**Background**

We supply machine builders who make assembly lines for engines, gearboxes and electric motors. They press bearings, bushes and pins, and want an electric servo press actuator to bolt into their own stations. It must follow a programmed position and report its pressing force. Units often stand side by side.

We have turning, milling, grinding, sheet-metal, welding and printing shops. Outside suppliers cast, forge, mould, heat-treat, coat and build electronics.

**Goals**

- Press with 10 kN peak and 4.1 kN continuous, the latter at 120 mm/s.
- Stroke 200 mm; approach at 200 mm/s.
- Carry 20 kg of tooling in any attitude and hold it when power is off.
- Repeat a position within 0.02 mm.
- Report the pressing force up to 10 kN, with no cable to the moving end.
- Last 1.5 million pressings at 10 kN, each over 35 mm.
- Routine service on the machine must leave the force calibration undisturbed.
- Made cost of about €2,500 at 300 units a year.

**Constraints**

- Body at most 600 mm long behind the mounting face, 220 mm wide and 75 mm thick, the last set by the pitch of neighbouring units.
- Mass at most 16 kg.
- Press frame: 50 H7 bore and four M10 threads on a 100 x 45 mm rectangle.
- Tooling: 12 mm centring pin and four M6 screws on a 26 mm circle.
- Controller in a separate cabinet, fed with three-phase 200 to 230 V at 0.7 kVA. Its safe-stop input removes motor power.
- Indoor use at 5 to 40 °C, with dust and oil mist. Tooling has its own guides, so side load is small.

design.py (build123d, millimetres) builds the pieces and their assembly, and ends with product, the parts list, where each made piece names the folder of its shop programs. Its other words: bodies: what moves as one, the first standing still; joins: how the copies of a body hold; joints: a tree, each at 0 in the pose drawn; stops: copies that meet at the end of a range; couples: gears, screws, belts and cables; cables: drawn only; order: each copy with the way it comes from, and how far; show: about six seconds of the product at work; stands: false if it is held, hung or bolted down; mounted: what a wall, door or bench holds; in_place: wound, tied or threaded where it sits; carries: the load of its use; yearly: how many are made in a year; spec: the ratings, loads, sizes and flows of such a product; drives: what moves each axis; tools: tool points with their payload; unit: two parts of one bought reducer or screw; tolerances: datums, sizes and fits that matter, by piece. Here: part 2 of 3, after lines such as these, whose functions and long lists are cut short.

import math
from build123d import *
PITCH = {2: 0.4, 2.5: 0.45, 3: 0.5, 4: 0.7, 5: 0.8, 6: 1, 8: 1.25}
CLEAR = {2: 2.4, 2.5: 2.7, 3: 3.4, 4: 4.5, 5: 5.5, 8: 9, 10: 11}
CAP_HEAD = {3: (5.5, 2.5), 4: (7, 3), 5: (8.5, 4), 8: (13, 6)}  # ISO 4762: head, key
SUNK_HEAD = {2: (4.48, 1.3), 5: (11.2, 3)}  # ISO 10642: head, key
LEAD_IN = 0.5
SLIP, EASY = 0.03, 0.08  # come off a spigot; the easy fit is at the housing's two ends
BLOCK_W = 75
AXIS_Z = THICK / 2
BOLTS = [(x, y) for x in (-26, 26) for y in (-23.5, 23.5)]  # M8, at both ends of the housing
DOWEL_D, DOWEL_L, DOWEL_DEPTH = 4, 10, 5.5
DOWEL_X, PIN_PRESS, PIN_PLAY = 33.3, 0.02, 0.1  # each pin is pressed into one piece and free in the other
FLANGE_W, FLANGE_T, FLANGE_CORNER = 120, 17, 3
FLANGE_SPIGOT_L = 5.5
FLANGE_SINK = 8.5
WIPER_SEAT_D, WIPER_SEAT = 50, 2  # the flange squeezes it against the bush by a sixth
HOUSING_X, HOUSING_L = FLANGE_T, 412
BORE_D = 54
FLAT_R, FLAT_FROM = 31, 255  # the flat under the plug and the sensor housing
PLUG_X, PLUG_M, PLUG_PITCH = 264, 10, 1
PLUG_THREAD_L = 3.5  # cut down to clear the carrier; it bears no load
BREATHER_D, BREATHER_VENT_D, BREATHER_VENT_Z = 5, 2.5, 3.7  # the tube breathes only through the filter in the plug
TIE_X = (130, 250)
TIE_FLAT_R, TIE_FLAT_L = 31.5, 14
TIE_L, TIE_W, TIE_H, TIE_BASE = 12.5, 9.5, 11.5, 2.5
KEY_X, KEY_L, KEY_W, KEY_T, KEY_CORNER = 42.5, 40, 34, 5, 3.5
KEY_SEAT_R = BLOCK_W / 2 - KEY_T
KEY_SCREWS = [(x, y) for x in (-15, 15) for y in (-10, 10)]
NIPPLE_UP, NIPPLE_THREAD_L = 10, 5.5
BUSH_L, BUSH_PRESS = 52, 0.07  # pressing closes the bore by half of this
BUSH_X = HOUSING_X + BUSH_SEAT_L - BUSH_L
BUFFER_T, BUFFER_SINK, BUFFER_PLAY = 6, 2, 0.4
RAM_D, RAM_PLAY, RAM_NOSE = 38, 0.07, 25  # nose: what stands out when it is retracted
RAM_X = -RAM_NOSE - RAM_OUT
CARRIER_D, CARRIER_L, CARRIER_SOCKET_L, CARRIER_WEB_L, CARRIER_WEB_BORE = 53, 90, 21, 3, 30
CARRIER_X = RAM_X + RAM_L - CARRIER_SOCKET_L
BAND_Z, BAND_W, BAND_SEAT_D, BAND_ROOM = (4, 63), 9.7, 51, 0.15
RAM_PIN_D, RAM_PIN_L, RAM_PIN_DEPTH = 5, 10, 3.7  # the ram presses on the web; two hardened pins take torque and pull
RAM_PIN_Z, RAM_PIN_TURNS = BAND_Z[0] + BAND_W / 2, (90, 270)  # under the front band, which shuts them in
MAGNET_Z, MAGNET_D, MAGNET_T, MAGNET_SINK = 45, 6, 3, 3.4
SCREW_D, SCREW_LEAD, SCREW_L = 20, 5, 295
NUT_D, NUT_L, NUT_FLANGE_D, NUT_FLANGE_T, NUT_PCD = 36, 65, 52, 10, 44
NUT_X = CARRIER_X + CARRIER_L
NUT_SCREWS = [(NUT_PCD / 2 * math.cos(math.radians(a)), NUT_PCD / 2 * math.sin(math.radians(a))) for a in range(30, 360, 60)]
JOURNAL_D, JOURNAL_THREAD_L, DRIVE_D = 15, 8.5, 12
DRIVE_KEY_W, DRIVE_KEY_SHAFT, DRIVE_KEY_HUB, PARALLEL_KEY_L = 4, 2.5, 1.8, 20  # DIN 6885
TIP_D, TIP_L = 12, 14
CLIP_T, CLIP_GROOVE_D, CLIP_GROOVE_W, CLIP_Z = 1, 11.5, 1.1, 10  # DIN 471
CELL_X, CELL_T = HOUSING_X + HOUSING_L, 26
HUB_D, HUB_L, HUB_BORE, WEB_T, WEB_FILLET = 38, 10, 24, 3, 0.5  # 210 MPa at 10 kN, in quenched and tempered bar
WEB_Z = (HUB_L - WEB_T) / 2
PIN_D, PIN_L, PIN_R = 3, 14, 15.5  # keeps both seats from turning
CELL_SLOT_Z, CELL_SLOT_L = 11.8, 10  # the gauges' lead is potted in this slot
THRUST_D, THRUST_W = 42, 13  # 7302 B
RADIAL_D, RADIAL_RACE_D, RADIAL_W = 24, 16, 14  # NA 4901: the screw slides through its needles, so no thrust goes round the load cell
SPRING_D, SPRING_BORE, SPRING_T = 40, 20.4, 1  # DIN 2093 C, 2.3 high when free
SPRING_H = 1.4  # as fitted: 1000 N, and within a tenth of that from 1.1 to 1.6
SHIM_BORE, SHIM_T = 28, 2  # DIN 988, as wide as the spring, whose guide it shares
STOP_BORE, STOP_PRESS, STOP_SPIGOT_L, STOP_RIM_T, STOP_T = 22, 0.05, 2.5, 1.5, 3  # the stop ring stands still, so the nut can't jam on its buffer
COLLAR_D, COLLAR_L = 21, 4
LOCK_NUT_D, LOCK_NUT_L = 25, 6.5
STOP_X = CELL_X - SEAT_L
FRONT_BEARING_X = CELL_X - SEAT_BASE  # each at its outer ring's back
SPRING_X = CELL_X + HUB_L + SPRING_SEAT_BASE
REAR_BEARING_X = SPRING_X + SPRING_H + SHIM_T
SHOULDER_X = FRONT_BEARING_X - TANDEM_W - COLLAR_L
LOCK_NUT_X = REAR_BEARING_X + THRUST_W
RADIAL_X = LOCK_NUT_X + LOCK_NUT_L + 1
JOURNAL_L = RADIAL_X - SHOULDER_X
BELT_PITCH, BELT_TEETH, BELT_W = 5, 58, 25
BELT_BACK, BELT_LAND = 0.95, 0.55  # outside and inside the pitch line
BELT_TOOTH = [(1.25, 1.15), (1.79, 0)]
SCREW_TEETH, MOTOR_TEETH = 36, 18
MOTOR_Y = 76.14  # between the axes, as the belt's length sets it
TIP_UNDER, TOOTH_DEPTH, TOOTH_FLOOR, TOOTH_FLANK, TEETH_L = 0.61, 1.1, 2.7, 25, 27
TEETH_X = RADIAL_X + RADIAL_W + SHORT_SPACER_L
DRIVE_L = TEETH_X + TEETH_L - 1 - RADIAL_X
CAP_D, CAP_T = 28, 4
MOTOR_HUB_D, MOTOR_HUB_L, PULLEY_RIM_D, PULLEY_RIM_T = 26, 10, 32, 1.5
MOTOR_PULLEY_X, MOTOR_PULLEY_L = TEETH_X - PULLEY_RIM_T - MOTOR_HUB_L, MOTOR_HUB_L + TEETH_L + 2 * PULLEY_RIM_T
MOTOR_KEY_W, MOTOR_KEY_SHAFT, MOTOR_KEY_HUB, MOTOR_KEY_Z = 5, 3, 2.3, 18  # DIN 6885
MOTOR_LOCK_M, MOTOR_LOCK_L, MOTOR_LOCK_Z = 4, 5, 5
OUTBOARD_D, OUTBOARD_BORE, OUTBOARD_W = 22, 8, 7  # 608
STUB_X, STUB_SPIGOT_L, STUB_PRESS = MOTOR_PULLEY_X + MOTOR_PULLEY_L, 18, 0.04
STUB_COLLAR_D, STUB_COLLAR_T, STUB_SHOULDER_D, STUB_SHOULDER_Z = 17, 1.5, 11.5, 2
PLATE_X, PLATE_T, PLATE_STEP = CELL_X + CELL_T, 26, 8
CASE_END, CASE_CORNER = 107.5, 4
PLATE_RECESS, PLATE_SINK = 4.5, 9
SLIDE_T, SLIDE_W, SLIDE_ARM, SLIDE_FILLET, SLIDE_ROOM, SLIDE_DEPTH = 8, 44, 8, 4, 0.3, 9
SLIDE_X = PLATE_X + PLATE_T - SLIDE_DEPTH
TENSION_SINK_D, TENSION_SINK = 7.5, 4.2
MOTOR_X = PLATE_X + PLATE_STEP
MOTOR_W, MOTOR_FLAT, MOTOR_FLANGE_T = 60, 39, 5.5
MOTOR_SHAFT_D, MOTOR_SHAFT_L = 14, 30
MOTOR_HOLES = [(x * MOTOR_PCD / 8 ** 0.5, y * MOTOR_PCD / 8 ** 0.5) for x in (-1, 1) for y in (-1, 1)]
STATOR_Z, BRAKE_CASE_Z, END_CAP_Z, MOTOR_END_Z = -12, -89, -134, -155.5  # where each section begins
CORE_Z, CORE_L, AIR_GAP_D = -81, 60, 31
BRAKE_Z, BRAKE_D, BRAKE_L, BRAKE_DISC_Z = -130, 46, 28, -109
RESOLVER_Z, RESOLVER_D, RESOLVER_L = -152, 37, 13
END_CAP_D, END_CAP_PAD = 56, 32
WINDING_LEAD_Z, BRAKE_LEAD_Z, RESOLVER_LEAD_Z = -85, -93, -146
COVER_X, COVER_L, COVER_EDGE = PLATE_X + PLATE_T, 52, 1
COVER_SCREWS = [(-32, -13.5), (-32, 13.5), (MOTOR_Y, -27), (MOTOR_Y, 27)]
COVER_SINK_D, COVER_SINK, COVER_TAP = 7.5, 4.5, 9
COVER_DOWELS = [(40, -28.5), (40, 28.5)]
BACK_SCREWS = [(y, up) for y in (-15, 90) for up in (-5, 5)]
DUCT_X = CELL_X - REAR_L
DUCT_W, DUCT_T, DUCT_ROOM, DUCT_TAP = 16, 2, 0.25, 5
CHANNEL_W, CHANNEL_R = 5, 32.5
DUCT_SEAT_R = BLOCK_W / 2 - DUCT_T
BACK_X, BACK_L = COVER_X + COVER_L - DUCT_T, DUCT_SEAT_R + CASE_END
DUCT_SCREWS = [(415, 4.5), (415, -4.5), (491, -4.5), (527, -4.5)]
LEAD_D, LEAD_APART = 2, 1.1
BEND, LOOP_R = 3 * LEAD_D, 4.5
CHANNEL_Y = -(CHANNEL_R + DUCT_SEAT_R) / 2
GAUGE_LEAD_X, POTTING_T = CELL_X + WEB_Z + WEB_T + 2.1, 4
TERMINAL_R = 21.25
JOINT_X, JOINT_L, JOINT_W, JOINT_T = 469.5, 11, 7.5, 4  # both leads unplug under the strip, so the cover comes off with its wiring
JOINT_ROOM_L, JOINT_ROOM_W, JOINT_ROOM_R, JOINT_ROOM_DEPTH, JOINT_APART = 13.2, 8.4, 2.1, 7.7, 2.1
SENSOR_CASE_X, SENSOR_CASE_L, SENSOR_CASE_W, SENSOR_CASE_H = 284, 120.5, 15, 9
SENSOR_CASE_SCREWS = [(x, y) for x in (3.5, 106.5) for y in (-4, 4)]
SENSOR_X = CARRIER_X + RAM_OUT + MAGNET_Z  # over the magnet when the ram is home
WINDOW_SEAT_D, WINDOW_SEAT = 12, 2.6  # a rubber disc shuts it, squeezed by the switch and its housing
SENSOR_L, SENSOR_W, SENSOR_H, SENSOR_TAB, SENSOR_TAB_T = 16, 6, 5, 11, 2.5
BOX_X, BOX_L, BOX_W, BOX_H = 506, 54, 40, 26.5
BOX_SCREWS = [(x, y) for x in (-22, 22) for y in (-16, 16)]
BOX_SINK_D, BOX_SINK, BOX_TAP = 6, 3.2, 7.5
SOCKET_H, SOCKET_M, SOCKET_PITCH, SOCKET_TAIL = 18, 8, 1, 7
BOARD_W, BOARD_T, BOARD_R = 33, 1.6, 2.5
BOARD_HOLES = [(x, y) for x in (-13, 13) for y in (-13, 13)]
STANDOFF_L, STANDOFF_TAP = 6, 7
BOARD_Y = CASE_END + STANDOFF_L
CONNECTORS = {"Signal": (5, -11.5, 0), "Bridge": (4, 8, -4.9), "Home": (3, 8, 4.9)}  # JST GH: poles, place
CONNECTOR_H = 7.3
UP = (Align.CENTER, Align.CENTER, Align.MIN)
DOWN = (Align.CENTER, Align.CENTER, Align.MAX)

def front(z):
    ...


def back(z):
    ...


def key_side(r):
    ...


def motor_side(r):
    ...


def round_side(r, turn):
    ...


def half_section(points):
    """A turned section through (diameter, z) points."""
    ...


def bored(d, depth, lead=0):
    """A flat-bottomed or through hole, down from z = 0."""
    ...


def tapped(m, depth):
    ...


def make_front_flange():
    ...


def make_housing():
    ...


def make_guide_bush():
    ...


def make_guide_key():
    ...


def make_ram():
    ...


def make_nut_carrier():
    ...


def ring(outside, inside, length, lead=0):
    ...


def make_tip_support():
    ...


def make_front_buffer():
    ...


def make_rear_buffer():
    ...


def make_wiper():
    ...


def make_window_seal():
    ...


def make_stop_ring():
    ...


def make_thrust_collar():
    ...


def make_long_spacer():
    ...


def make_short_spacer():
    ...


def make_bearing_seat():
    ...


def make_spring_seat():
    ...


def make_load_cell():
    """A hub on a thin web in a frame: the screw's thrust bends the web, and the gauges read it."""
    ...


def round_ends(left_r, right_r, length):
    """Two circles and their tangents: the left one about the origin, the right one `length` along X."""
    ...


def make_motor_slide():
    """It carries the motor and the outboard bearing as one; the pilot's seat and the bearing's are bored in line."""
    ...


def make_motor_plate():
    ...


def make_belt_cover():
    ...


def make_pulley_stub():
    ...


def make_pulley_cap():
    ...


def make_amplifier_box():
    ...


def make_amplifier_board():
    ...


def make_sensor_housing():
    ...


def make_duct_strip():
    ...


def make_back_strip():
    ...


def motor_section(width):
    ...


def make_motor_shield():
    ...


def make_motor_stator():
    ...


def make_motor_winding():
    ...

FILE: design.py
def make_motor_brake_housing():
    wall_z = BRAKE_CASE_Z - 6
    with BuildPart() as case:
        with BuildSketch(back(END_CAP_Z)) as section:
            Rectangle(MOTOR_FLAT - 1, MOTOR_W - 2)
            Rectangle(MOTOR_W - 2, 26)
            Rectangle(45, MOTOR_FLAT)
            fillet(section.vertices(), 1)
        extrude(amount=wall_z - END_CAP_Z)
        extrude(back(wall_z) * motor_section(MOTOR_W), BRAKE_CASE_Z - wall_z)
        with Locations(front(wall_z)), GridLocations(51, 32, 2, 2):  # heads of the tie screws
            Cylinder(2.75, 3, align=UP)
        with BuildSketch(front(wall_z - 3)), GridLocations(51, 32, 2, 2):
            RegularPolygon(1.25, 6, major_radius=False)
        extrude(amount=-1.6, mode=Mode.SUBTRACT)
        with Locations(front(END_CAP_Z)):
            Hole(14)
            add(bored(BRAKE_D, BRAKE_CASE_Z - 9 - END_CAP_Z), mode=Mode.SUBTRACT)
        with Locations(motor_side(MOTOR_W / 2)), Locations((BRAKE_LEAD_Z, 0)):
            add(bored(4, 5), mode=Mode.SUBTRACT)
        with Locations((23, 0, BRAKE_LEAD_Z + 2)):
            Box(7, 4, 9, align=DOWN, mode=Mode.SUBTRACT)
    return case.part


def make_motor_brake():
    with BuildPart() as brake:
        with Locations(back(BRAKE_Z)):
            add(ring(BRAKE_D, 16, BRAKE_L))
        with Locations(back(BRAKE_DISC_Z - 0.2)):  # between armature and back plate
            Cylinder(19.5, 4.4, align=UP, mode=Mode.SUBTRACT)
    return brake.part


def make_motor_end_cap():
    with BuildPart() as cap:
        with Locations(back(MOTOR_END_Z)):
            Cylinder(END_CAP_D / 2, END_CAP_Z - MOTOR_END_Z, align=UP)
            fillet(cap.edges().group_by(Axis.Z)[0], 2)
            with Locations((END_CAP_PAD, 0, 1)):  # the connector's pad
                Box(12, 24, END_CAP_Z - MOTOR_END_Z - 1, align=(Align.MAX, Align.CENTER, Align.MIN))
        with BuildSketch(back(END_CAP_Z)):
            RectangleRounded(MOTOR_FLAT - 1, MOTOR_W - 2, 2.5)
        extrude(amount=-4)
        with Locations(front(END_CAP_Z - 4)), GridLocations(33.5, 53.5, 2, 2):  # heads of its screws
            Cylinder(2, 1.6, align=UP)
        with Locations(back(END_CAP_Z)):
            add(bored(RESOLVER_D, END_CAP_Z - RESOLVER_Z + 1), mode=Mode.SUBTRACT)
            add(bored(BRAKE_D, 4), mode=Mode.SUBTRACT)
        with Locations(motor_side(END_CAP_PAD)), Locations((RESOLVER_LEAD_Z, 0)):
            add(bored(5, END_CAP_PAD), mode=Mode.SUBTRACT)
    return cap.part


def make_motor_resolver():
    with BuildPart() as resolver:
        with Locations(back(RESOLVER_Z)):
            add(ring(RESOLVER_D, 21, RESOLVER_L))
    return resolver.part


def make_motor_bearing(outside, inside, width):
    with BuildPart() as bearing:
        add(ring(outside, inside, width, 0.3))
        with Locations(back(0.4), front(width - 0.4)):  # shields
            with Locations((0, 0, -0.4)):
                add(ring(outside - 5, inside + 5, 0.4), mode=Mode.SUBTRACT)
    return bearing.part


def make_motor_rotor():
    shaft, magnets, fit = MOTOR_SHAFT_D - 0.01, AIR_GAP_D - 1, 0.04
    with BuildPart() as rotor:
        revolve(half_section([(0, MOTOR_SHAFT_L), (shaft - 1, MOTOR_SHAFT_L), (shaft, MOTOR_SHAFT_L - 0.5), (shaft, 5), (17 - fit, 5), (17 - fit, -11), (20, -11), (20, CORE_Z + CORE_L),
                              (magnets, CORE_Z + CORE_L), (magnets, CORE_Z), (15, CORE_Z), (15, BRAKE_CASE_Z - 1), (12 - fit, BRAKE_CASE_Z - 1), (12 - fit, BRAKE_DISC_Z + 4), (38, BRAKE_DISC_Z + 4),
                              (38, BRAKE_DISC_Z), (10, BRAKE_DISC_Z), (10, RESOLVER_Z + RESOLVER_L), (20, RESOLVER_Z + RESOLVER_L), (20, RESOLVER_Z + 1), (0, RESOLVER_Z + 1)]), Axis.Z)
        with BuildSketch(motor_side(MOTOR_SHAFT_D / 2 - MOTOR_KEY_SHAFT)), Locations((MOTOR_KEY_Z, 0)):
            SlotOverall(PARALLEL_KEY_L, MOTOR_KEY_W)
        extrude(amount=MOTOR_KEY_SHAFT, mode=Mode.SUBTRACT)
    return rotor.part


def motor_connector(outline, width, screw_z, base, step):
    """A moulded housing from its side view (X, Z), with a screw in a recess at each side and contacts in its mouth."""
    top, middle = max(x for x, z in outline), sum(z for x, z in outline if x > base + step + 1) / sum(x > base + step + 1 for x, z in outline)
    with BuildPart() as connector:
        with BuildSketch(Plane.XZ):
            Polygon(*outline, align=None)
        extrude(amount=width / 2, both=True)
        with Locations(motor_side(base + step)), Locations((screw_z, width / 2 - 2), (screw_z, 2 - width / 2)):
            Cylinder(2.8, top, align=UP, mode=Mode.SUBTRACT)
            Cylinder(1.9, 1.5, align=UP)
        with Locations(motor_side(top)), Locations((middle, 0)):
            Box(9, width - 11, 10, mode=Mode.SUBTRACT)
            with Locations((0, 0, -5)), GridLocations(2.6, 3, 3, 2):
                Cylinder(0.5, 2.5, align=UP)
    return connector.part


def make_motor_power_connector():
    base = MOTOR_W / 2
    return motor_connector([(base, -99), (base + 13, -96.5), (base + 13, -78), (base + 7, -77.5), (base + 4, -74.5), (base, -74.5)], 19, -92.5, base, 6)


def make_motor_resolver_connector():
    base = END_CAP_PAD
    return motor_connector([(base, -154), (base + 8, -153), (base + 8, -147), (base + 9, -146), (base + 6, -139), (base, -139)], 18, -149.5, base, 4.5)


# Other bought parts


def make_ball_screw():
    """Its origin is the shoulder."""
    # the ball track is drawn plain, at its major diameter
    tip, drive, end = -SCREW_L - TIP_L, DRIVE_D - 0.01, JOURNAL_L + DRIVE_L
    thread, clip = JOURNAL_L - JOURNAL_THREAD_L, -SCREW_L - CLIP_Z
    with BuildPart() as screw:
        revolve(half_section([(0, tip), (TIP_D - 1, tip), (TIP_D, tip + 0.5), (TIP_D, clip - CLIP_GROOVE_W), (CLIP_GROOVE_D, clip - CLIP_GROOVE_W), (CLIP_GROOVE_D, clip), (TIP_D, clip), (TIP_D, -SCREW_L),
                              (SCREW_D - 2, -SCREW_L), (SCREW_D, 1 - SCREW_L), (SCREW_D, -0.3), (SCREW_D - 0.6, 0), (JOURNAL_D, 0), (JOURNAL_D, thread - 1.5), (JOURNAL_D - 1.4, thread - 1.5), (JOURNAL_D - 1.4, thread),
                              (JOURNAL_D, thread), (JOURNAL_D, JOURNAL_L - 0.3), (JOURNAL_D - 0.6, JOURNAL_L), (drive, JOURNAL_L), (drive, end - 0.5), (drive - 1, end), (0, end)]), Axis.Z)
        with BuildSketch(motor_side(DRIVE_D / 2 - DRIVE_KEY_SHAFT)), Locations((TEETH_X + TEETH_L / 2 - SHOULDER_X, 0)):
            SlotOverall(PARALLEL_KEY_L, DRIVE_KEY_W)
        extrude(amount=DRIVE_KEY_SHAFT, mode=Mode.SUBTRACT)
        with Locations(back(end)):
            add(tapped(5, 10), mode=Mode.SUBTRACT)
    return screw.part


def make_ball_nut():
    with BuildPart() as nut:
        Cylinder(NUT_FLANGE_D / 2, NUT_FLANGE_T, align=UP)
        Cylinder((NUT_D - SLIP) / 2, NUT_L, align=DOWN)
        chamfer(nut.edges().group_by(Axis.Z)[0], 0.8)
        Hole(SCREW_D / 2 + 0.05)
        with Locations(back(NUT_FLANGE_T), front(-NUT_L)):  # wipers
            add(bored(26, 1), mode=Mode.SUBTRACT)
        with Locations(*NUT_SCREWS):
            Hole(CLEAR[4] / 2)
        with Locations(key_side(NUT_FLANGE_D / 2)), Locations((NUT_FLANGE_T / 2, 0)):  # grease hole, reached through the plug's port
            add(bored(3, NUT_FLANGE_D / 2), mode=Mode.SUBTRACT)
    return nut.part


def ball_track(outside, bore, width):
    """Radius of the balls' circle, radius of a ball, and the middle of the width."""
    return (outside + bore) / 4, 0.145 * (outside - bore), width / 2


def make_inner_ring(outside, bore, width):
    pitch, ball, middle = ball_track(outside, bore, width)
    with BuildPart() as inner:
        add(ring(2 * pitch - 1.2 * ball, bore, width, 0.3))
        with Locations(back(middle)), PolarLocations(pitch, 9, 20):  # the balls go with this ring, without their cage
            Sphere(ball)
    return inner.part


def make_outer_ring(outside, bore, width, angular=False):
    pitch, ball, middle = ball_track(outside, bore, width)
    with BuildPart() as outer:
        add(ring(outside, 2 * pitch + 1.2 * ball, width, 0.3))
        with Locations(back(middle)):
            Torus(pitch, ball + 0.04, mode=Mode.SUBTRACT)
            if angular:  # one shoulder is cut away
                Cylinder(pitch + 0.95 * ball, width, align=UP, mode=Mode.SUBTRACT)
        with Locations(back(0.4), back(width - 1)):  # seals
            add(ring(outside - 2, 2 * pitch - 1.2 * ball + 0.1, 0.6))
    return outer.part


def make_needle_ring():
    """The outer ring with its needles and seals; the cage is left out."""
    needle = 2
    with BuildPart() as outer:
        add(ring(RADIAL_D, RADIAL_RACE_D + 2 * needle - 0.1, RADIAL_W, 0.3))
        with Locations(back(RADIAL_W / 2)), PolarLocations((RADIAL_RACE_D + needle) / 2 + 0.01, 16):
            Cylinder(needle / 2, RADIAL_W - 6)
        with Locations(back(0.4), back(RADIAL_W - 1.9)):
            add(ring(RADIAL_D - 2, RADIAL_RACE_D + 0.1, 1.5))
    return outer.part


def make_needle_race():
    return ring(RADIAL_RACE_D, DRIVE_D, RADIAL_W, 0.3)


def make_disc_spring():
    """As fitted, with its inner edge on z = 0."""
    with BuildPart() as disc:
        revolve(half_section([(SPRING_BORE, 0), (SPRING_D, SPRING_H - SPRING_T), (SPRING_D, SPRING_H), (SPRING_BORE, SPRING_T)]), Axis.Z)
    return disc.part


def make_shim_ring():
    return ring(SPRING_D, SHIM_BORE, SHIM_T)


def make_lock_nut():
    with BuildPart() as nut:
        add(ring(LOCK_NUT_D, JOURNAL_D, LOCK_NUT_L, 0.4))
        with BuildSketch():  # it bears on the inner ring alone
            Circle(LOCK_NUT_D / 2)
            Circle(COLLAR_D / 2, mode=Mode.SUBTRACT)
        extrude(amount=1, mode=Mode.SUBTRACT)
        with PolarLocations(LOCK_NUT_D / 2, 4):
            Box(3.6, 4, LOCK_NUT_L, align=UP, mode=Mode.SUBTRACT)
    return nut.part


def pitch_radius(teeth):
    return teeth * BELT_PITCH / (2 * math.pi)


def pulley_teeth(teeth):
    """Hobbed AT5 grooves; their small radii are left off."""
    tip, mouth = pitch_radius(teeth) - TIP_UNDER, TOOTH_FLOOR / 2 + TOOTH_DEPTH * math.tan(math.radians(TOOTH_FLANK))
    with BuildSketch() as wheel:
        Circle(tip)
        with PolarLocations(tip, teeth):
            Polygon((0, -mouth), (0.5, 0), (0, mouth), (-TOOTH_DEPTH, TOOTH_FLOOR / 2), (-TOOTH_DEPTH, -TOOTH_FLOOR / 2), align=None, mode=Mode.SUBTRACT)
    return wheel.sketch


def keyed_bore(d, length, key_w, key_depth):
    with BuildPart() as room:
        with Locations(front(0), back(length)):
            add(bored(d, length / 2, 0.3))
        Box(d / 2 + key_depth, key_w, length, align=(Align.MIN, Align.CENTER, Align.MIN))
    return room.part


def make_screw_pulley():
    with BuildPart() as pulley:
        extrude(pulley_teeth(SCREW_TEETH), TEETH_L)
        add(keyed_bore(DRIVE_D, TEETH_L, DRIVE_KEY_W, DRIVE_KEY_HUB), mode=Mode.SUBTRACT)
    return pulley.part


def make_motor_pulley():
    with BuildPart() as pulley:
        Cylinder(MOTOR_HUB_D / 2, MOTOR_HUB_L, align=UP)
        chamfer(pulley.edges().group_by(Axis.Z)[0], LEAD_IN)
        extrude(back(MOTOR_HUB_L + PULLEY_RIM_T) * pulley_teeth(MOTOR_TEETH), TEETH_L)
        with Locations(back(MOTOR_HUB_L), front(MOTOR_PULLEY_L)):  # flanges
            Cylinder(PULLEY_RIM_D / 2, PULLEY_RIM_T, align=UP)
        add(keyed_bore(MOTOR_SHAFT_D, MOTOR_PULLEY_L, MOTOR_KEY_W, MOTOR_KEY_HUB), mode=Mode.SUBTRACT)
        with Locations(*[round_side(MOTOR_HUB_D / 2, turn) for turn in (0, 90)]), Locations((MOTOR_LOCK_Z, 0)):
            add(bored(MOTOR_LOCK_M, MOTOR_HUB_D / 2), mode=Mode.SUBTRACT)
    return pulley.part


BELT_LEAN = math.asin((pitch_radius(SCREW_TEETH) - pitch_radius(MOTOR_TEETH)) / MOTOR_Y)
BELT_RUN = MOTOR_Y * math.cos(BELT_LEAN)
# each pulley stands with a groove on a tooth of the belt
SCREW_TURN = 90 - math.degrees(BELT_LEAN) + 180 / SCREW_TEETH
MOTOR_TURN = 90 - math.degrees(BELT_LEAN + (BELT_PITCH / 2 - BELT_RUN % BELT_PITCH) / pitch_radius(MOTOR_TEETH))


def belt_point(s, h):
    """The point that lies s along the loop from the top of the screw's pulley, and h outside the pitch line."""
    r1, r2, a = pitch_radius(SCREW_TEETH), pitch_radius(MOTOR_TEETH), BELT_LEAN
    if s < BELT_RUN:
        return (r1 + h) * math.sin(a) + s * math.cos(a), (r1 + h) * math.cos(a) - s * math.sin(a)
    s -= BELT_RUN
    if s < r2 * (math.pi - 2 * a):
        t = math.pi / 2 - a - s / r2
        return MOTOR_Y + (r2 + h) * math.cos(t), (r2 + h) * math.sin(t)
    s -= r2 * (math.pi - 2 * a)
    if s < BELT_RUN:
        return MOTOR_Y + (r2 + h) * math.sin(a) - s * math.cos(a), -(r2 + h) * math.cos(a) - s * math.sin(a)
    t = a - math.pi / 2 - (s - BELT_RUN) / r1
    return (r1 + h) * math.cos(t), (r1 + h) * math.sin(t)


def make_belt():
    half = [(u, -BELT_LAND - depth) for u, depth in BELT_TOOTH]
    tooth = [(-u, h) for u, h in half[::-1]] + half
    with BuildPart() as belt:
        with BuildSketch():
            add(round_ends(pitch_radius(SCREW_TEETH) + BELT_BACK, pitch_radius(MOTOR_TEETH) + BELT_BACK, MOTOR_Y))
            Polygon(*[belt_point((k + 0.5) * BELT_PITCH + u, h) for k in range(BELT_TEETH) for u, h in tooth][::-1], align=None, mode=Mode.SUBTRACT)
        extrude(amount=BELT_W / 2, both=True)
    return belt.part


def make_parallel_key(width):
    with BuildPart() as key:
        with BuildSketch():
            SlotOverall(PARALLEL_KEY_L, width)
        extrude(amount=width)
        chamfer(key.edges().group_by(Axis.Z)[0] + key.edges().group_by(Axis.Z)[-1], 0.2)
    return key.part


def make_circlip():
    inner = CLIP_GROOVE_D / 2
    with BuildPart() as clip:
        with BuildSketch():
            with Locations((0, 0.35)):
                Circle(inner + 1.45)
            with Locations((0, -0.6 * inner)):
                Rectangle(10, inner, align=(Align.CENTER, Align.MAX))
            Circle(inner + 3.3, mode=Mode.INTERSECT)
            Circle(inner, mode=Mode.SUBTRACT)
            Rectangle(3.3, 2 * inner, align=(Align.CENTER, Align.MAX), mode=Mode.SUBTRACT)
            with Locations((-3.35, -6.5), (3.35, -6.5)):
                Circle(0.85, mode=Mode.SUBTRACT)
        extrude(amount=CLIP_T)
    return clip.part


def make_wear_band():
    with BuildPart() as band:
        add(ring(BORE_D - 0.06, BAND_SEAT_D, BAND_W))
        with Locations(Location((BORE_D / 2, 0, BAND_W / 2), (45, 0, 0))):  # its slanted joint
            Box(8, 1.5, 2 * BAND_W, mode=Mode.SUBTRACT)
    return band.part


def make_gauge_bridge():
    with BuildPart() as bridge:
        add(ring(BORE_D - 2, HUB_D + 2, 0.3))
        with Locations((-TERMINAL_R, LEAD_APART)):  # solder terminal
            Box(2, 5, 3, align=UP)
    return bridge.part


def make_gauge_potting():
    """Soft silicone fills the trough over gauges and terminal, against oil and damp."""
    with BuildPart() as potting:
        add(ring(BORE_D, HUB_D, HUB_L - WEB_Z - WEB_T))
        fillet(potting.edges().group_by(Axis.Z)[0], WEB_FILLET)
        add(make_gauge_bridge(), mode=Mode.SUBTRACT)
        with Locations(key_side(TERMINAL_R)), Locations((GAUGE_LEAD_X - CELL_X - WEB_Z - WEB_T, LEAD_APART)):
            Cylinder(LEAD_D / 2 + 0.05, BORE_D / 2, align=UP, mode=Mode.SUBTRACT)
    return potting.part


def make_potting():
    """Silicone round the gauges' lead: it takes the pull off the terminal, and shuts the slot."""
    with BuildPart() as potting:
        with BuildSketch(key_side(BORE_D / 2)), Locations((CELL_SLOT_Z, 0)):
            SlotOverall(CELL_SLOT_L, CHANNEL_W)
        extrude(amount=POTTING_T)
        with Locations((CHANNEL_Y + BEND, LEAD_APART, GAUGE_LEAD_X - CELL_X + BEND)):
            Torus(BEND, LEAD_D / 2 + 0.05, rotation=(90, 0, 0), mode=Mode.SUBTRACT)
    return potting.part


def make_home_switch():
    with BuildPart() as switch:
        Box(SENSOR_L, SENSOR_W, SENSOR_H, align=UP)
        with BuildSketch(), Locations((-SENSOR_TAB / 2, 0)):
            SlotCenterToCenter(SENSOR_TAB, SENSOR_W)
        extrude(amount=SENSOR_TAB_T)
        with Locations((-SENSOR_TAB, 0)):
            Hole(1.1)
    return switch.part


def make_tie_mount():
    with BuildPart() as mount:
        with BuildSketch(Plane.XZ) as side:
            Trapezoid(TIE_L, TIE_H, 86, align=(Align.CENTER, Align.MIN))
            fillet(side.vertices().group_by(Axis.Y)[-1], 0.6)
            with Locations((0, TIE_BASE)):
                Rectangle(6.6, 6.5, align=(Align.CENTER, Align.MIN), mode=Mode.SUBTRACT)
        extrude(amount=TIE_W / 2, both=True)
        Hole(CLEAR[3] / 2)
        with Locations(back(TIE_H)):
            add(bored(6, TIE_H - TIE_BASE), mode=Mode.SUBTRACT)
    return mount.part


def make_grease_plug():
    with BuildPart() as plug:
        Cylinder(7.5, 1.5, align=UP)
        with BuildSketch():
            RegularPolygon(6, 6, major_radius=False, rotation=30)
        extrude(amount=6.5)
        revolve(half_section([(0, 0), (15, 0), (15, 5.6), (12, 6.5), (0, 6.5)]), Axis.Z, mode=Mode.INTERSECT)
        Cylinder(PLUG_M / 2, PLUG_THREAD_L, align=DOWN)
        chamfer(plug.edges().group_by(Axis.Z)[0], 0.5)
        with Locations(back(BREATHER_VENT_Z)):  # the filter in its bore is left out
            Cylinder(BREATHER_VENT_D / 2, 15, rotation=(0, 90, 0), mode=Mode.SUBTRACT)
            with Locations((0, 0, 1.5)):
                Cylinder(BREATHER_D / 2, 15, align=DOWN, mode=Mode.SUBTRACT)
    return plug.part


def make_grease_nipple():
    with BuildPart() as nipple:
        with BuildSketch():
            RegularPolygon(3.5, 6, major_radius=False)
        extrude(amount=2.2)
        revolve(half_section([(0, -NIPPLE_THREAD_L), (4.2, -NIPPLE_THREAD_L), (5, 0.4 - NIPPLE_THREAD_L), (5, 2.2), (4.4, 2.8), (4.4, 3.4), (6, 4.1), (6, 5.1), (3, 6.5), (0, 6.5)]), Axis.Z)
        add(bored(2.5, NIPPLE_THREAD_L), mode=Mode.SUBTRACT)
    return nipple.part


def make_signal_socket():
    with BuildPart() as socket:
        revolve(half_section([(0, -SOCKET_TAIL), (5, -SOCKET_TAIL), (5, -4), (SOCKET_M, -4), (SOCKET_M, 0), (10, 0), (10, 1.5), (SOCKET_M, 1.5), (SOCKET_M, 9), (7, 9.5), (5.6, 9.5), (5.6, 5), (0, 5)]), Axis.Z)
        with Locations((0, 5.5), (0, -5.5)):  # spanner flats
            Box(10, 2, 1.5, align=UP, mode=Mode.SUBTRACT)
        with Locations(back(5)), PolarLocations(1.4, 5):
            Cylinder(0.3, 3, align=UP)
    return socket.part


def make_board_connector(poles):
    """A JST GH header with its plug in it."""
    span = 1.25 * (poles - 1)
    with BuildPart() as connector:
        Box(4.25, span + 4.5, 4.05, align=UP)
        Box(3.2, span + 2.5, CONNECTOR_H, align=UP)
        with Locations((1.9, 0, 4.05)):  # latch
            Box(0.6, span, 2.5, align=UP)
    return connector.part


def make_lead_joint():
    """A wire-to-wire plug in its socket, on edge."""
    with BuildPart() as joint:
        Box(JOINT_L - 3, JOINT_T, JOINT_W, align=UP)
        with Locations(back(JOINT_W / 2)):
            Box(JOINT_L, JOINT_T - 0.8, JOINT_W - 0.8)
    return joint.part


def make_standoff():
    with BuildPart() as standoff:
        with BuildSketch():
            RegularPolygon(2.5, 6, major_radius=False, rotation=30)
        extrude(amount=STANDOFF_L)
        Cylinder(1.25, 6, align=DOWN)
        chamfer(standoff.edges().group_by(Axis.Z)[0], 0.3)
        with Locations(back(STANDOFF_L)):
            add(bored(2.5, 4.5), mode=Mode.SUBTRACT)
    return standoff.part


def make_pin(d, length):
    with BuildPart() as pin:
        Cylinder(d / 2, length, align=UP)
        chamfer(pin.edges().filter_by(GeomType.CIRCLE), min(d, length) / 10)
    return pin.part


def screw_with(head, m, length, key, socket_depth):
    """A screw from its head's (diameter, z) points, top first."""
    tip = min(0.12 * m, 0.6)
    with BuildPart() as screw:
        revolve(half_section([(0, head[0][1]), *head, (m, tip - length), (m - 2 * tip, -length), (0, -length)]), Axis.Z)
        with BuildSketch(back(head[0][1])):
            if key:
                RegularPolygon(key / 2, 6, major_radius=False)
            else:
                Rectangle(m, m / 4)
                Rectangle(m / 4, m)
        extrude(amount=-socket_depth, mode=Mode.SUBTRACT)
    return screw.part


def make_cap_screw(m, length):
    head, key = CAP_HEAD[m]
    return screw_with([(head - 0.18 * m, m), (head, 0.9 * m), (head, 0), (m, 0)], m, length, key, 0.55 * m)


def make_sunk_screw(m, length):
    head, key = SUNK_HEAD[m]
    return screw_with([(head, 0), (m, (m - head) / 2)], m, length, key, 0.44 * m)


def make_pan_screw(m, length):
    return screw_with([(1.2 * m, 0.82 * m), (1.75 * m, 0.62 * m), (2 * m, 0.34 * m), (2 * m, 0), (m, 0)], m, length, 0, 0.45 * m)


def make_button_screw(m, length):
    return screw_with([(0.85 * m, 0.55 * m), (1.5 * m, 0.36 * m), (1.9 * m, 0.1 * m), (1.9 * m, 0), (m, 0)], m, length, 2, 0.35 * m)


def make_set_screw(m, length):
    return screw_with([(m, 0)], m, length, m / 2, 0.39 * length)


# Places in the product


def spot(x, y=0, up=0):
    return [x, y, AXIS_Z + up]


def rearward(x, y=0, up=0):
    return Plane(origin=spot(x, y, up), x_dir=(0, 1, 0), z_dir=(1, 0, 0)).location


def forward(x, y=0, up=0):
    return Plane(origin=spot(x, y, up), x_dir=(0, 1, 0), z_dir=(-1, 0, 0)).location


def on_key_side(x, r, up=0):
    return Plane(origin=spot(x, -r, up), x_dir=(1, 0, 0), z_dir=(0, -1, 0)).location


def on_motor_side(x, y, up=0):
    return Plane(origin=spot(x, y, up), x_dir=(1, 0, 0), z_dir=(0, 1, 0)).location


def on_board(x, y):
    return on_motor_side(BOX_X + x, BOARD_Y + BOARD_T, -y)


if __name__ == "__main__":
    motor = rearward(MOTOR_X, MOTOR_Y)
    screw_turn, motor_turn = Rot(0, 0, SCREW_TURN), Rot(0, 0, MOTOR_TURN)
    motor_pulley = rearward(MOTOR_PULLEY_X, MOTOR_Y) * motor_turn
    motor_key_r, screw_end = MOTOR_SHAFT_D / 2 - MOTOR_KEY_SHAFT, TEETH_X + TEETH_L
    band, tie_mount, standoff, lead_joint = make_wear_band(), make_tie_mount(), make_standoff(), make_lead_joint()
    thrust_inner, thrust_outer = make_inner_ring(THRUST_D, JOURNAL_D, THRUST_W), make_outer_ring(THRUST_D, JOURNAL_D, THRUST_W, angular=True)
    dowel, ram_pin, pulley_lock = make_pin(DOWEL_D, DOWEL_L), make_pin(RAM_PIN_D, RAM_PIN_L), make_set_screw(MOTOR_LOCK_M, MOTOR_LOCK_L)
    flange_screw, cell_bolt, key_screw, nut_screw = make_cap_screw(8, 20), make_cap_screw(8, 55), make_cap_screw(3, 10), make_cap_screw(4, 20)
    motor_screw, cover_screw, box_screw, board_screw = make_cap_screw(5, 20), make_cap_screw(4, 55), make_cap_screw(3, 30), make_pan_screw(2.5, 5)
    sensor_case_screw, duct_screw, tie_screw = make_sunk_screw(2, 12), make_sunk_screw(2, 6), make_button_screw(3, 6)
    assembly = Compound(children=[
        rearward(HOUSING_X) * make_housing(),  # Housing-1
        rearward(0) * make_front_flange(),  # Front flange-1
        *[forward(FLANGE_SINK, y, up) * flange_screw for y, up in BOLTS],  # Flange screw
        rearward(FLANGE_T + FLANGE_SPIGOT_L - WIPER_SEAT) * make_wiper(),  # Wiper-1
        rearward(BUSH_X) * make_guide_bush(),  # Guide bush-1
        rearward(BUSH_X + BUSH_L - BUFFER_SINK) * make_front_buffer(),  # Front buffer-1
        on_key_side(KEY_X, KEY_SEAT_R) * make_guide_key(),  # Guide key-1
        *[on_key_side(KEY_X + x, KEY_SEAT_R + KEY_T, up) * key_screw for x, up in KEY_SCREWS],  # Key screw
        on_key_side(KEY_X, KEY_SEAT_R + KEY_T, NIPPLE_UP) * make_grease_nipple(),  # Grease nipple-1
        on_key_side(PLUG_X, FLAT_R) * make_grease_plug(),  # Grease plug-1
        *[on_motor_side(x, TIE_FLAT_R) * tie_mount for x in TIE_X],  # Tie mount
        *[on_motor_side(x, TIE_FLAT_R + TIE_BASE) * tie_screw for x in TIE_X],  # Tie mount screw
        rearward(RAM_X) * make_ram(),  # Ram-1
        rearward(CARRIER_X) * make_nut_carrier(),  # Nut carrier-1
        *[rearward(CARRIER_X + RAM_PIN_Z) * round_side(RAM_D / 2 - RAM_PIN_DEPTH, turn) * ram_pin for turn in RAM_PIN_TURNS],  # Ram pin
        *[rearward(CARRIER_X + z) * band for z in BAND_Z],  # Wear band
        on_key_side(CARRIER_X + MAGNET_Z, CARRIER_D / 2 - MAGNET_SINK) * make_pin(MAGNET_D, MAGNET_T),  # Home magnet-1
        rearward(NUT_X) * make_ball_nut(),  # Ball nut-1
        *[rearward(NUT_X + NUT_FLANGE_T, y, up) * nut_screw for y, up in NUT_SCREWS],  # Ball nut screw
        rearward(SHOULDER_X) * screw_turn * make_ball_screw(),  # Ball screw-1
        forward(SHOULDER_X - SCREW_L) * make_tip_support(),  # Tip support-1
        forward(SHOULDER_X - SCREW_L - CLIP_Z) * make_circlip(),  # Circlip-1
        forward(STOP_X) * make_stop_ring(),  # Stop ring-1
        forward(STOP_X - STOP_T) * make_rear_buffer(),  # Rear buffer-1
        rearward(SHOULDER_X) * make_thrust_collar(),  # Thrust collar-1
        rearward(CELL_X) * make_load_cell(),  # Load cell-1
        rearward(CELL_X + WEB_Z + WEB_T) * make_gauge_bridge(),  # Strain gauge bridge-1
        rearward(CELL_X + WEB_Z + WEB_T) * make_gauge_potting(),  # Gauge potting-1
        rearward(CELL_X) * make_potting(),  # Lead potting-1
        rearward(CELL_X + (HUB_L - PIN_L) / 2, PIN_R) * make_pin(PIN_D, PIN_L),  # Seat pin-1
        forward(CELL_X) * make_bearing_seat(),  # Bearing seat-1
        rearward(CELL_X + HUB_L) * make_spring_seat(),  # Spring seat-1
        rearward(SPRING_X) * make_disc_spring(),  # Disc spring-1
        rearward(SPRING_X + SPRING_H) * make_shim_ring(),  # Shim ring-1
        *[place * thrust_outer for place in (forward(FRONT_BEARING_X), forward(FRONT_BEARING_X - THRUST_W), rearward(REAR_BEARING_X))],  # Thrust bearing outer ring
        *[place * thrust_inner for place in (forward(FRONT_BEARING_X), forward(FRONT_BEARING_X - THRUST_W), rearward(REAR_BEARING_X))],  # Thrust bearing inner ring
        rearward(FRONT_BEARING_X) * make_long_spacer(),  # Long spacer-1
        rearward(LOCK_NUT_X) * make_lock_nut(),  # Lock nut-1
        rearward(RADIAL_X) * make_needle_ring(),  # Radial bearing outer ring-1
        rearward(RADIAL_X) * make_needle_race(),  # Radial bearing inner ring-1
        rearward(RADIAL_X + RADIAL_W) * make_short_spacer(),  # Short spacer-1
        *[rearward(x - DOWEL_L / 2, DOWEL_X) * dowel for x in (CELL_X, PLATE_X)],  # Dowel
        *[rearward(COVER_X - DOWEL_L / 2, y, up) * dowel for y, up in COVER_DOWELS],  # Dowel
        rearward(PLATE_X) * make_motor_plate(),  # Motor plate-1
        *[rearward(COVER_X - PLATE_SINK, y, up) * cell_bolt for y, up in BOLTS],  # Cell bolt
        rearward(TEETH_X + TEETH_L / 2) * screw_turn * motor_side(DRIVE_D / 2 - DRIVE_KEY_SHAFT).location * make_parallel_key(DRIVE_KEY_W),  # Drive key-1
        rearward(TEETH_X) * screw_turn * make_screw_pulley(),  # Screw pulley-1
        rearward(screw_end) * make_pulley_cap(),  # Pulley cap-1
        rearward(screw_end + CAP_T) * make_sunk_screw(5, 12),  # Pulley cap screw-1
        rearward(MOTOR_X + MOTOR_KEY_Z, MOTOR_Y) * round_side(motor_key_r, MOTOR_TURN) * make_parallel_key(MOTOR_KEY_W),  # Motor key-1
        motor_pulley * make_motor_pulley(),  # Motor pulley-1
        motor_pulley * Pos(0, 0, MOTOR_LOCK_Z) * round_side(motor_key_r + MOTOR_KEY_W + MOTOR_LOCK_L, 0) * pulley_lock,  # Pulley set screw-1

        motor_pulley * Pos(0, 0, MOTOR_LOCK_Z) * round_side(MOTOR_SHAFT_D / 2 + MOTOR_LOCK_L, 90) * pulley_lock,  # Pulley set screw-2
        rearward(STUB_X, MOTOR_Y) * make_pulley_stub(),  # Pulley stub-1
        rearward(STUB_X + STUB_SHOULDER_Z, MOTOR_Y) * make_outer_ring(OUTBOARD_D, OUTBOARD_BORE, OUTBOARD_W),  # Outboard bearing outer ring-1
        rearward(STUB_X + STUB_SHOULDER_Z, MOTOR_Y) * make_inner_ring(OUTBOARD_D, OUTBOARD_BORE, OUTBOARD_W),  # Outboard bearing inner ring-1
        rearward(TEETH_X + TEETH_L / 2) * make_belt(),  # Timing belt-1
        motor * make_motor_stator(),  # Motor stator-1
        motor * make_motor_winding(),  # Motor winding-1
        motor * make_motor_shield(),  # Motor front shield-1
        motor * make_motor_brake_housing(),  # Motor rear housing-1
        motor * make_motor_brake(),  # Motor brake-1
        motor * make_motor_end_cap(),  # Motor end cap-1
        motor * make_motor_resolver(),  # Motor resolver-1
        motor * make_motor_power_connector(),  # Motor power connector-1
        motor * make_motor_resolver_connector(),  # Motor resolver connector-1
        motor * Pos(0, 0, STATOR_Z + 1) * make_motor_bearing(35, 17, 10),  # Motor front bearing-1
        motor * Pos(0, 0, BRAKE_CASE_Z - 9) * make_motor_bearing(28, 12, 8),  # Motor rear bearing-1
        motor * motor_turn * make_motor_rotor(),  # Motor rotor-1
        rearward(SLIDE_X, MOTOR_Y) * make_motor_slide(),  # Motor slide-1
        *[forward(MOTOR_X - MOTOR_FLANGE_T, MOTOR_Y + y, up) * motor_screw for y, up in MOTOR_HOLES],  # Motor screw
        on_motor_side(SLIDE_X + SLIDE_T / 2, CASE_END - TENSION_SINK) * make_cap_screw(4, 10),  # Tension screw-1
        rearward(COVER_X) * make_belt_cover(),  # Belt cover-1
        *[rearward(COVER_X + COVER_L - COVER_SINK, y, up) * cover_screw for y, up in COVER_SCREWS],  # Cover screw
        on_key_side(SENSOR_X, FLAT_R - WINDOW_SEAT) * make_window_seal(),  # Window seal-1
        on_key_side(SENSOR_X, FLAT_R) * make_home_switch(),  # Home switch-1
        on_key_side(SENSOR_X - SENSOR_TAB, FLAT_R + SENSOR_TAB_T) * make_pan_screw(2, 6),  # Home switch screw-1
        on_key_side(SENSOR_CASE_X, FLAT_R) * make_sensor_housing(),  # Sensor housing-1
        *[on_key_side(SENSOR_CASE_X + x, FLAT_R + SENSOR_CASE_H, up) * sensor_case_screw for x, up in SENSOR_CASE_SCREWS],  # Sensor housing screw
        on_key_side(DUCT_X, DUCT_SEAT_R) * make_duct_strip(),  # Duct strip-1
        *[on_key_side(x, BLOCK_W / 2, up) * duct_screw for x, up in DUCT_SCREWS],  # Duct screw
        rearward(BACK_X) * make_back_strip(),  # Back strip-1
        *[rearward(BACK_X + DUCT_T, y, up) * duct_screw for y, up in BACK_SCREWS],  # Duct screw
        on_key_side(JOINT_X, DUCT_SEAT_R - JOINT_ROOM_DEPTH, JOINT_APART) * lead_joint,  # Bridge lead plug-1
        on_key_side(JOINT_X, DUCT_SEAT_R - JOINT_ROOM_DEPTH, -JOINT_APART) * lead_joint,  # Home lead plug-1
        *[on_motor_side(BOX_X + x, CASE_END, up) * standoff for x, up in BOARD_HOLES],  # Standoff
        on_motor_side(BOX_X, BOARD_Y) * make_amplifier_board(),  # Amplifier board-1
        *[on_board(x, y) * board_screw for x, y in BOARD_HOLES],  # Board screw
        on_board(*CONNECTORS["Signal"][1:]) * make_board_connector(CONNECTORS["Signal"][0]),  # Signal connector-1
        on_board(*CONNECTORS["Bridge"][1:]) * make_board_connector(CONNECTORS["Bridge"][0]),  # Bridge connector-1
        on_board(*CONNECTORS["Home"][1:]) * make_board_connector(CONNECTORS["Home"][0]),  # Home connector-1
        on_motor_side(BOX_X, CASE_END) * make_amplifier_box(),  # Amplifier box-1
        *[on_motor_side(BOX_X + x, CASE_END + BOX_H - BOX_SINK, up) * box_screw for x, up in BOX_SCREWS],  # Box screw
        forward(BOX_X - BOX_L / 2, CASE_END + SOCKET_H) * make_signal_socket(),  # Signal socket-1
    ])


REAR, FRONT, OUTWARD, KEYWARD = [1, 0, 0], [-1, 0, 0], [0, 1, 0], [0, -1, 0]
TOPWARD, FLOORWARD = [0, 0, 1], [0, 0, -1]
# A stock winding; 4.1 kN at 120 mm/s take its rated torque at 2880 rpm, and 200 mm/s are 4800 rpm
MOTOR = "AC servo motor, 60 mm frame, 600 W, 200 V, 1.91 N m rated at 3000 rpm, 5.73 N m peak, 5000 rpm at most, 245 N radial, with resolver and 24 V holding brake 1.9 N m"
BALL_SCREW = "ball screw and nut 20 x 5, 8 circuits, round flange, thread 295 long, ends machined, 27.6 kN"
THRUST_BEARING = "sealed angular contact ball bearing 7302 B-2RS, universally matchable, 15 x 42 x 13, greased for life"
RADIAL_BEARING = "sealed needle roller bearing NA4901-2RS with inner ring, 12 x 24 x 14, greased for life"
OUTBOARD_BEARING = "sealed deep groove ball bearing 608-2RS C3, 8 x 22 x 7"
PLUG_Y = BOARD_Y + BOARD_T + CONNECTOR_H


def made(name, material, finish, **more):
    return {name: {"folder": name.lower().replace(" ", "_"), "material": material, "finish": finish, **more}}


def unit(name, material, finish, grams, **more):
    return {"bought": name, "material": material, "finish": finish, "grams": grams, **more}


def thread(male, d, pitch, start, end):
    return {"male": male, "d": d, "pitch": pitch, "from": [0, 0, start], "to": [0, 0, end]}


def fit(d, z, size, **more):
    """A bore or spigot on a piece's axis, and the band that its size is held to."""
    return {"at": [0, d / 2, z], "size": size, **more}


def level(at, within):
    """A plane face, and how far it may lie off its place."""
    return {"at": at, "place": within}


def copies(name, count):
    return [f"{name}-{k + 1}" for k in range(count)]


def put(names, way, travel):
    return {"put": [names] if isinstance(names, str) else names, "from": way, "travel": travel}


def radial(turn):
    return [0, math.cos(math.radians(turn)), math.sin(math.radians(turn))]


def lead_to_plug(side):
    """Along the duct, from the load cell's rear face into its plug."""
    return [["frame", spot(PLATE_X, CHANNEL_Y, side * LEAD_APART), REAR], ["frame", spot(JOINT_X - JOINT_L / 2, CHANNEL_Y, side * (CHANNEL_W - LEAD_D) / 2), REAR]]


def lead_to_board(side, connector):
    """From its plug along the cover's side, across its back, and over to the board."""
    x, y = CONNECTORS[connector][1:]
    up, turn, rise = side * LEAD_APART, BACK_X - 1.5, BACK_X - 5
    return [["frame", spot(JOINT_X + JOINT_L / 2, CHANNEL_Y, side * (CHANNEL_W - LEAD_D) / 2), REAR], ["frame", spot(COVER_X + 2, CHANNEL_Y, up), REAR], ["frame", spot(turn - BEND, CHANNEL_Y, up), REAR],
            ["frame", spot(turn, CHANNEL_Y + BEND, up), OUTWARD], ["frame", spot(rise, MOTOR_Y, up), OUTWARD], ["frame", spot(rise, PLUG_Y, up), OUTWARD],
            ["frame", spot((rise + BOX_X + x) / 2, PLUG_Y + BEND, (up - y) / 2), FRONT], ["frame", spot(BOX_X + x, PLUG_Y, -y), KEYWARD]]


def signal_loop():
    """From the socket once round under the lid to its plug, so that the box lifts off far enough to unplug it."""
    start, plug, y, r = BOX_X - BOX_L / 2 + SOCKET_TAIL, BOX_X + CONNECTORS["Signal"][1], PLUG_Y + LOOP_R, LOOP_R
    loop = [(start + r, r, TOPWARD), (start + 2 * r, 2 * r, REAR), (BOX_X - r, 2 * r, REAR), (BOX_X, r, FLOORWARD), (BOX_X, -r, FLOORWARD),
            (BOX_X - r, -2 * r, FRONT), (plug + r, -2 * r, FRONT), (plug, -r, TOPWARD)]
    return [["frame", spot(start, CASE_END + SOCKET_H), REAR], *[["frame", spot(x, y, up), way] for x, up, way in loop], ["frame", spot(plug, PLUG_Y), KEYWARD]]


MOTOR_PARTS = [f"Motor {part}-1" for part in ("stator", "winding", "front shield", "rear housing", "brake", "end cap", "resolver", "power connector", "resolver connector", "front bearing", "rear bearing", "rotor")]

product = {
    "name": "Electric servo press actuator, 10 kN, 200 mm stroke",
    "yearly": 300,
    "pieces": {
        **made("Housing", "steel C45", "blackened steel"),
        **made("Front flange", "steel C45", "#4f4b48 steel"),
        **made("Guide bush", "phosphor bronze", "bronze"),
        **made("Guide key", "phosphor bronze", "bronze"),
        **made("Ram", "alloy steel 42CrMo4", "blackened steel"),
        **made("Nut carrier", "steel C45", "bright steel"),
        **made("Tip support", "acetal (POM)", "white plastic"),
        **made("Front buffer", "rubber NBR", "black rubber"),
        **made("Rear buffer", "rubber NBR", "black rubber"),
        **made("Wiper", "rubber NBR", "black rubber"),
        **made("Window seal", "rubber NBR", "black rubber"),
        **made("Stop ring", "steel C45", "bright steel"),
        **made("Thrust collar", "alloy steel 42CrMo4", "bright steel"),
        **made("Long spacer", "alloy steel 42CrMo4", "bright steel"),
        **made("Short spacer", "alloy steel 42CrMo4", "bright steel"),
        **made("Bearing seat", "alloy steel 42CrMo4", "bright steel"),
        **made("Spring seat", "alloy steel 42CrMo4", "bright steel"),
        **made("Load cell", "alloy steel 42CrMo4", "#72645e steel"),
        **made("Motor plate", "steel C45", "#77726c steel"),
        **made("Motor slide", "steel C45", "blackened steel"),
        **made("Pulley stub", "alloy steel 42CrMo4", "bright steel"),
        **made("Pulley cap", "steel C45", "blackened steel"),
        **made("Belt cover", "aluminium 6061-T6", "#353332 anodised"),
        **made("Amplifier box", "aluminium 6061-T6", "#353332 anodised"),
        **made("Sensor housing", "aluminium 6061-T6", "#353332 anodised"),
        **made("Duct strip", "aluminium 5052-H32", "#353332 anodised"),
        **made("Back strip", "aluminium 5052-H32", "#353332 anodised"),
        **made("Amplifier board", "FR4", "green"),
        "Motor stator": unit(MOTOR, "electrical steel", "#2e2d2c paint", 560),
        "Motor winding": unit(MOTOR, "copper", "copper", 230),
        "Motor front shield": unit(MOTOR, "aluminium", "aluminium", 70),
        "Motor rear housing": unit(MOTOR, "aluminium", "aluminium", 130),
        "Motor brake": unit(MOTOR, "steel", "zinc steel", 230),
        "Motor end cap": unit(MOTOR, "aluminium", "#b4b4b8 paint", 60),
        "Motor resolver": unit(MOTOR, "electrical steel", "grey steel", 50),
        "Motor power connector": unit(MOTOR, "PBT-GF30 V0", "black plastic", 10),
        "Motor resolver connector": unit(MOTOR, "PBT-GF30 V0", "black plastic", 5),
        "Motor front bearing": unit(MOTOR, "bearing steel", "ground steel", 39),
        "Motor rear bearing": unit(MOTOR, "bearing steel", "ground steel", 21),
        "Motor rotor": unit(MOTOR, "steel", "bright steel", 395),
        "Ball screw": unit(BALL_SCREW, "bearing steel", "bright steel", 798, threads=[
            thread(True, JOURNAL_D, 1, JOURNAL_L - JOURNAL_THREAD_L, JOURNAL_L), thread(False, 5, PITCH[5], JOURNAL_L + DRIVE_L, JOURNAL_L + DRIVE_L - 10)]),
        "Ball nut": unit(BALL_SCREW, "bearing steel", "grey steel", 480),
        "Thrust bearing outer ring": unit(THRUST_BEARING, "bearing steel 100Cr6", "ground steel", 40),
        "Thrust bearing inner ring": unit(THRUST_BEARING, "bearing steel 100Cr6", "ground steel", 40),
        "Radial bearing outer ring": unit(RADIAL_BEARING, "bearing steel 100Cr6", "ground steel", 19),
        "Radial bearing inner ring": unit(RADIAL_BEARING, "bearing steel 100Cr6", "ground steel", 9),
        "Outboard bearing outer ring": unit(OUTBOARD_BEARING, "bearing steel 100Cr6", "ground steel", 7),
        "Outboard bearing inner ring": unit(OUTBOARD_BEARING, "bearing steel 100Cr6", "ground steel", 5),
        "Disc spring": unit("disc spring 40 x 20.4 x 1, DIN 2093 series C, 2.3 high when free, 1000 N as fitted at 1.4", "spring steel 51CrV4", "phosphated, dark grey", 7.3),
        "Shim ring": unit("shim ring 28 x 40 x 2, steel, DIN 988", "steel strip, cold rolled", "steel", 10.1),
        "Lock nut": unit("self-locking bearing lock nut M15x1, 25 x 6.5", "steel C45", "blackened steel", 13, threads=[thread(False, JOURNAL_D, 1, 0, LOCK_NUT_L)]),
        "Timing belt": unit("timing belt AT5, 5 mm pitch, 25 wide, endless, 290 long, 58 teeth, polyurethane with steel cords", "TPU", "grey rubber", 25, flexible=True),
        "Screw pulley": unit("timing pulley AT5, 36 teeth, 25 mm belt, no flanges, bore 12 H7, keyway", "aluminium 7075", "aluminium", 165),
        "Motor pulley": unit("timing pulley AT5, 18 teeth, 25 mm belt, two flanges, bore 14 H7, keyway", "steel C45", "blackened steel", 125, threads=[
            {"male": False, "d": MOTOR_LOCK_M, "pitch": PITCH[MOTOR_LOCK_M], "from": [x * r, y * r, MOTOR_LOCK_Z], "to": [x * MOTOR_HUB_D / 2, y * MOTOR_HUB_D / 2, MOTOR_LOCK_Z]}
            for x, y, r in ((1, 0, MOTOR_SHAFT_D / 2 + MOTOR_KEY_HUB), (0, 1, MOTOR_SHAFT_D / 2))]),
        "Drive key": unit("parallel key DIN6885 A 4 x 4 x 20, steel C45", "steel C45", "bright steel", 2.4),
        "Motor key": unit("parallel key DIN6885 A 5 x 5 x 20, steel C45", "steel C45", "bright steel", 3.7),
        "Circlip": unit("shaft circlip DIN 471 12 x 1, groove 11.5 x 1.1", "spring steel", "blackened spring steel", 0.5),
        "Wear band": unit("guide band 54 x 51 x 9.7, bronze-filled PTFE, split", "PTFE", "#c9b77a plastic", 7, flexible=True),
        "Strain gauge bridge": unit("foil strain gauge full bridge 350 ohm, 5 V, balanced, ring 52 x 40, with terminal", "polyimide", "#c98a3a plastic", 1),
        "Gauge potting": unit("soft two-part silicone potting compound for strain gauges", "silicone", "grey rubber", 4),
        "Lead potting": unit("neutral-cure RTV silicone potting compound", "silicone", "grey rubber", 0.2),
        **{f"{name} lead plug": unit(f"wire-to-wire connector, 1.25 mm pitch, {CONNECTORS[name][0]} poles, keyed, gold contacts, 125 V, 1 A", "PA6", "#efe8d8 plastic", 0.4) for name in ("Bridge", "Home")},
        "Home switch": unit("Hall effect switch 4.5 to 24 V, NPN, 6 mT, with lead", "PBT-GF30", "black plastic", 3),
        "Home magnet": {"bought": "MAGNET 6x3"},
        "Tie mount": unit("cable tie saddle mount for M3, nylon", "PA6", "black plastic", 0.8),
        "Grease plug": unit("breather plug M10x1 with sintered filter, hexagon head 12, with collar", "steel", "blackened steel", 8, threads=[thread(True, PLUG_M, PLUG_PITCH, 0, -PLUG_THREAD_L)]),
        "Grease nipple": unit("grease nipple M5, straight, short", "zinc steel", "zinc steel", 2, threads=[thread(True, 5, PITCH[5], 0, -NIPPLE_THREAD_L)]),
        "Signal socket": unit("M8 circular panel connector, 5 poles, B-coded, screw-in M8x1, 30 V, 2 A", "brass", "nickel", 4, threads=[thread(True, SOCKET_M, SOCKET_PITCH, 0, -4)]),
        **{f"{name} connector": unit(f"JST GH connector, {poles} poles, header and keyed plug, 50 V, 1 A", "PA6", "#efe8d8 plastic", 0.3) for name, (poles, x, y) in CONNECTORS.items()},
        "Standoff": unit("male-female hexagon standoff M2.5 x 6 + 6, 5 across flats, brass", "brass", "brass", 1.15, threads=[thread(True, 2.5, PITCH[2.5], 0, -6), thread(False, 2.5, PITCH[2.5], STANDOFF_L, 1.5)]),
        "Dowel": {"bought": "ISO2338 4x10"},
        "Seat pin": {"bought": "ISO2338 3x14"},
        "Ram pin": unit("hardened dowel pin 5 m6 x 10, steel, ISO 8734", "hardened steel, 60 HRC", "ground steel", 1.5),
        "Flange screw": {"bought": "ISO4762 M8x20", "finish": "blackened steel"},
        "Cell bolt": {"bought": "ISO4762 M8x55", "finish": "blackened steel"},
        "Key screw": {"bought": "ISO4762 M3x10", "finish": "blackened steel"},
        "Ball nut screw": {"bought": "ISO4762 M4x20", "finish": "blackened steel"},
        "Motor screw": {"bought": "ISO4762 M5x20", "finish": "blackened steel"},
        "Tension screw": {"bought": "ISO4762 M4x10", "finish": "blackened steel"},
        "Cover screw": {"bought": "ISO4762 M4x55", "finish": "blackened steel"},
        "Box screw": {"bought": "ISO4762 M3x30", "finish": "blackened steel"},
        "Board screw": {"bought": "ISO7045 M2.5x5"},
        "Home switch screw": {"bought": "ISO7045 M2x6"},
        "Tie mount screw": {"bought": "ISO7380 M3x6"},
        "Pulley cap screw": {"bought": "ISO10642 M5x12"},
        "Sensor housing screw": {"bought": "ISO10642 M2x12", "finish": "stainless steel"},
        "Duct screw": {"bought": "ISO10642 M2x6", "finish": "stainless steel"},
        "Pulley set screw": {"bought": "ISO4026 M4x5"},
    },
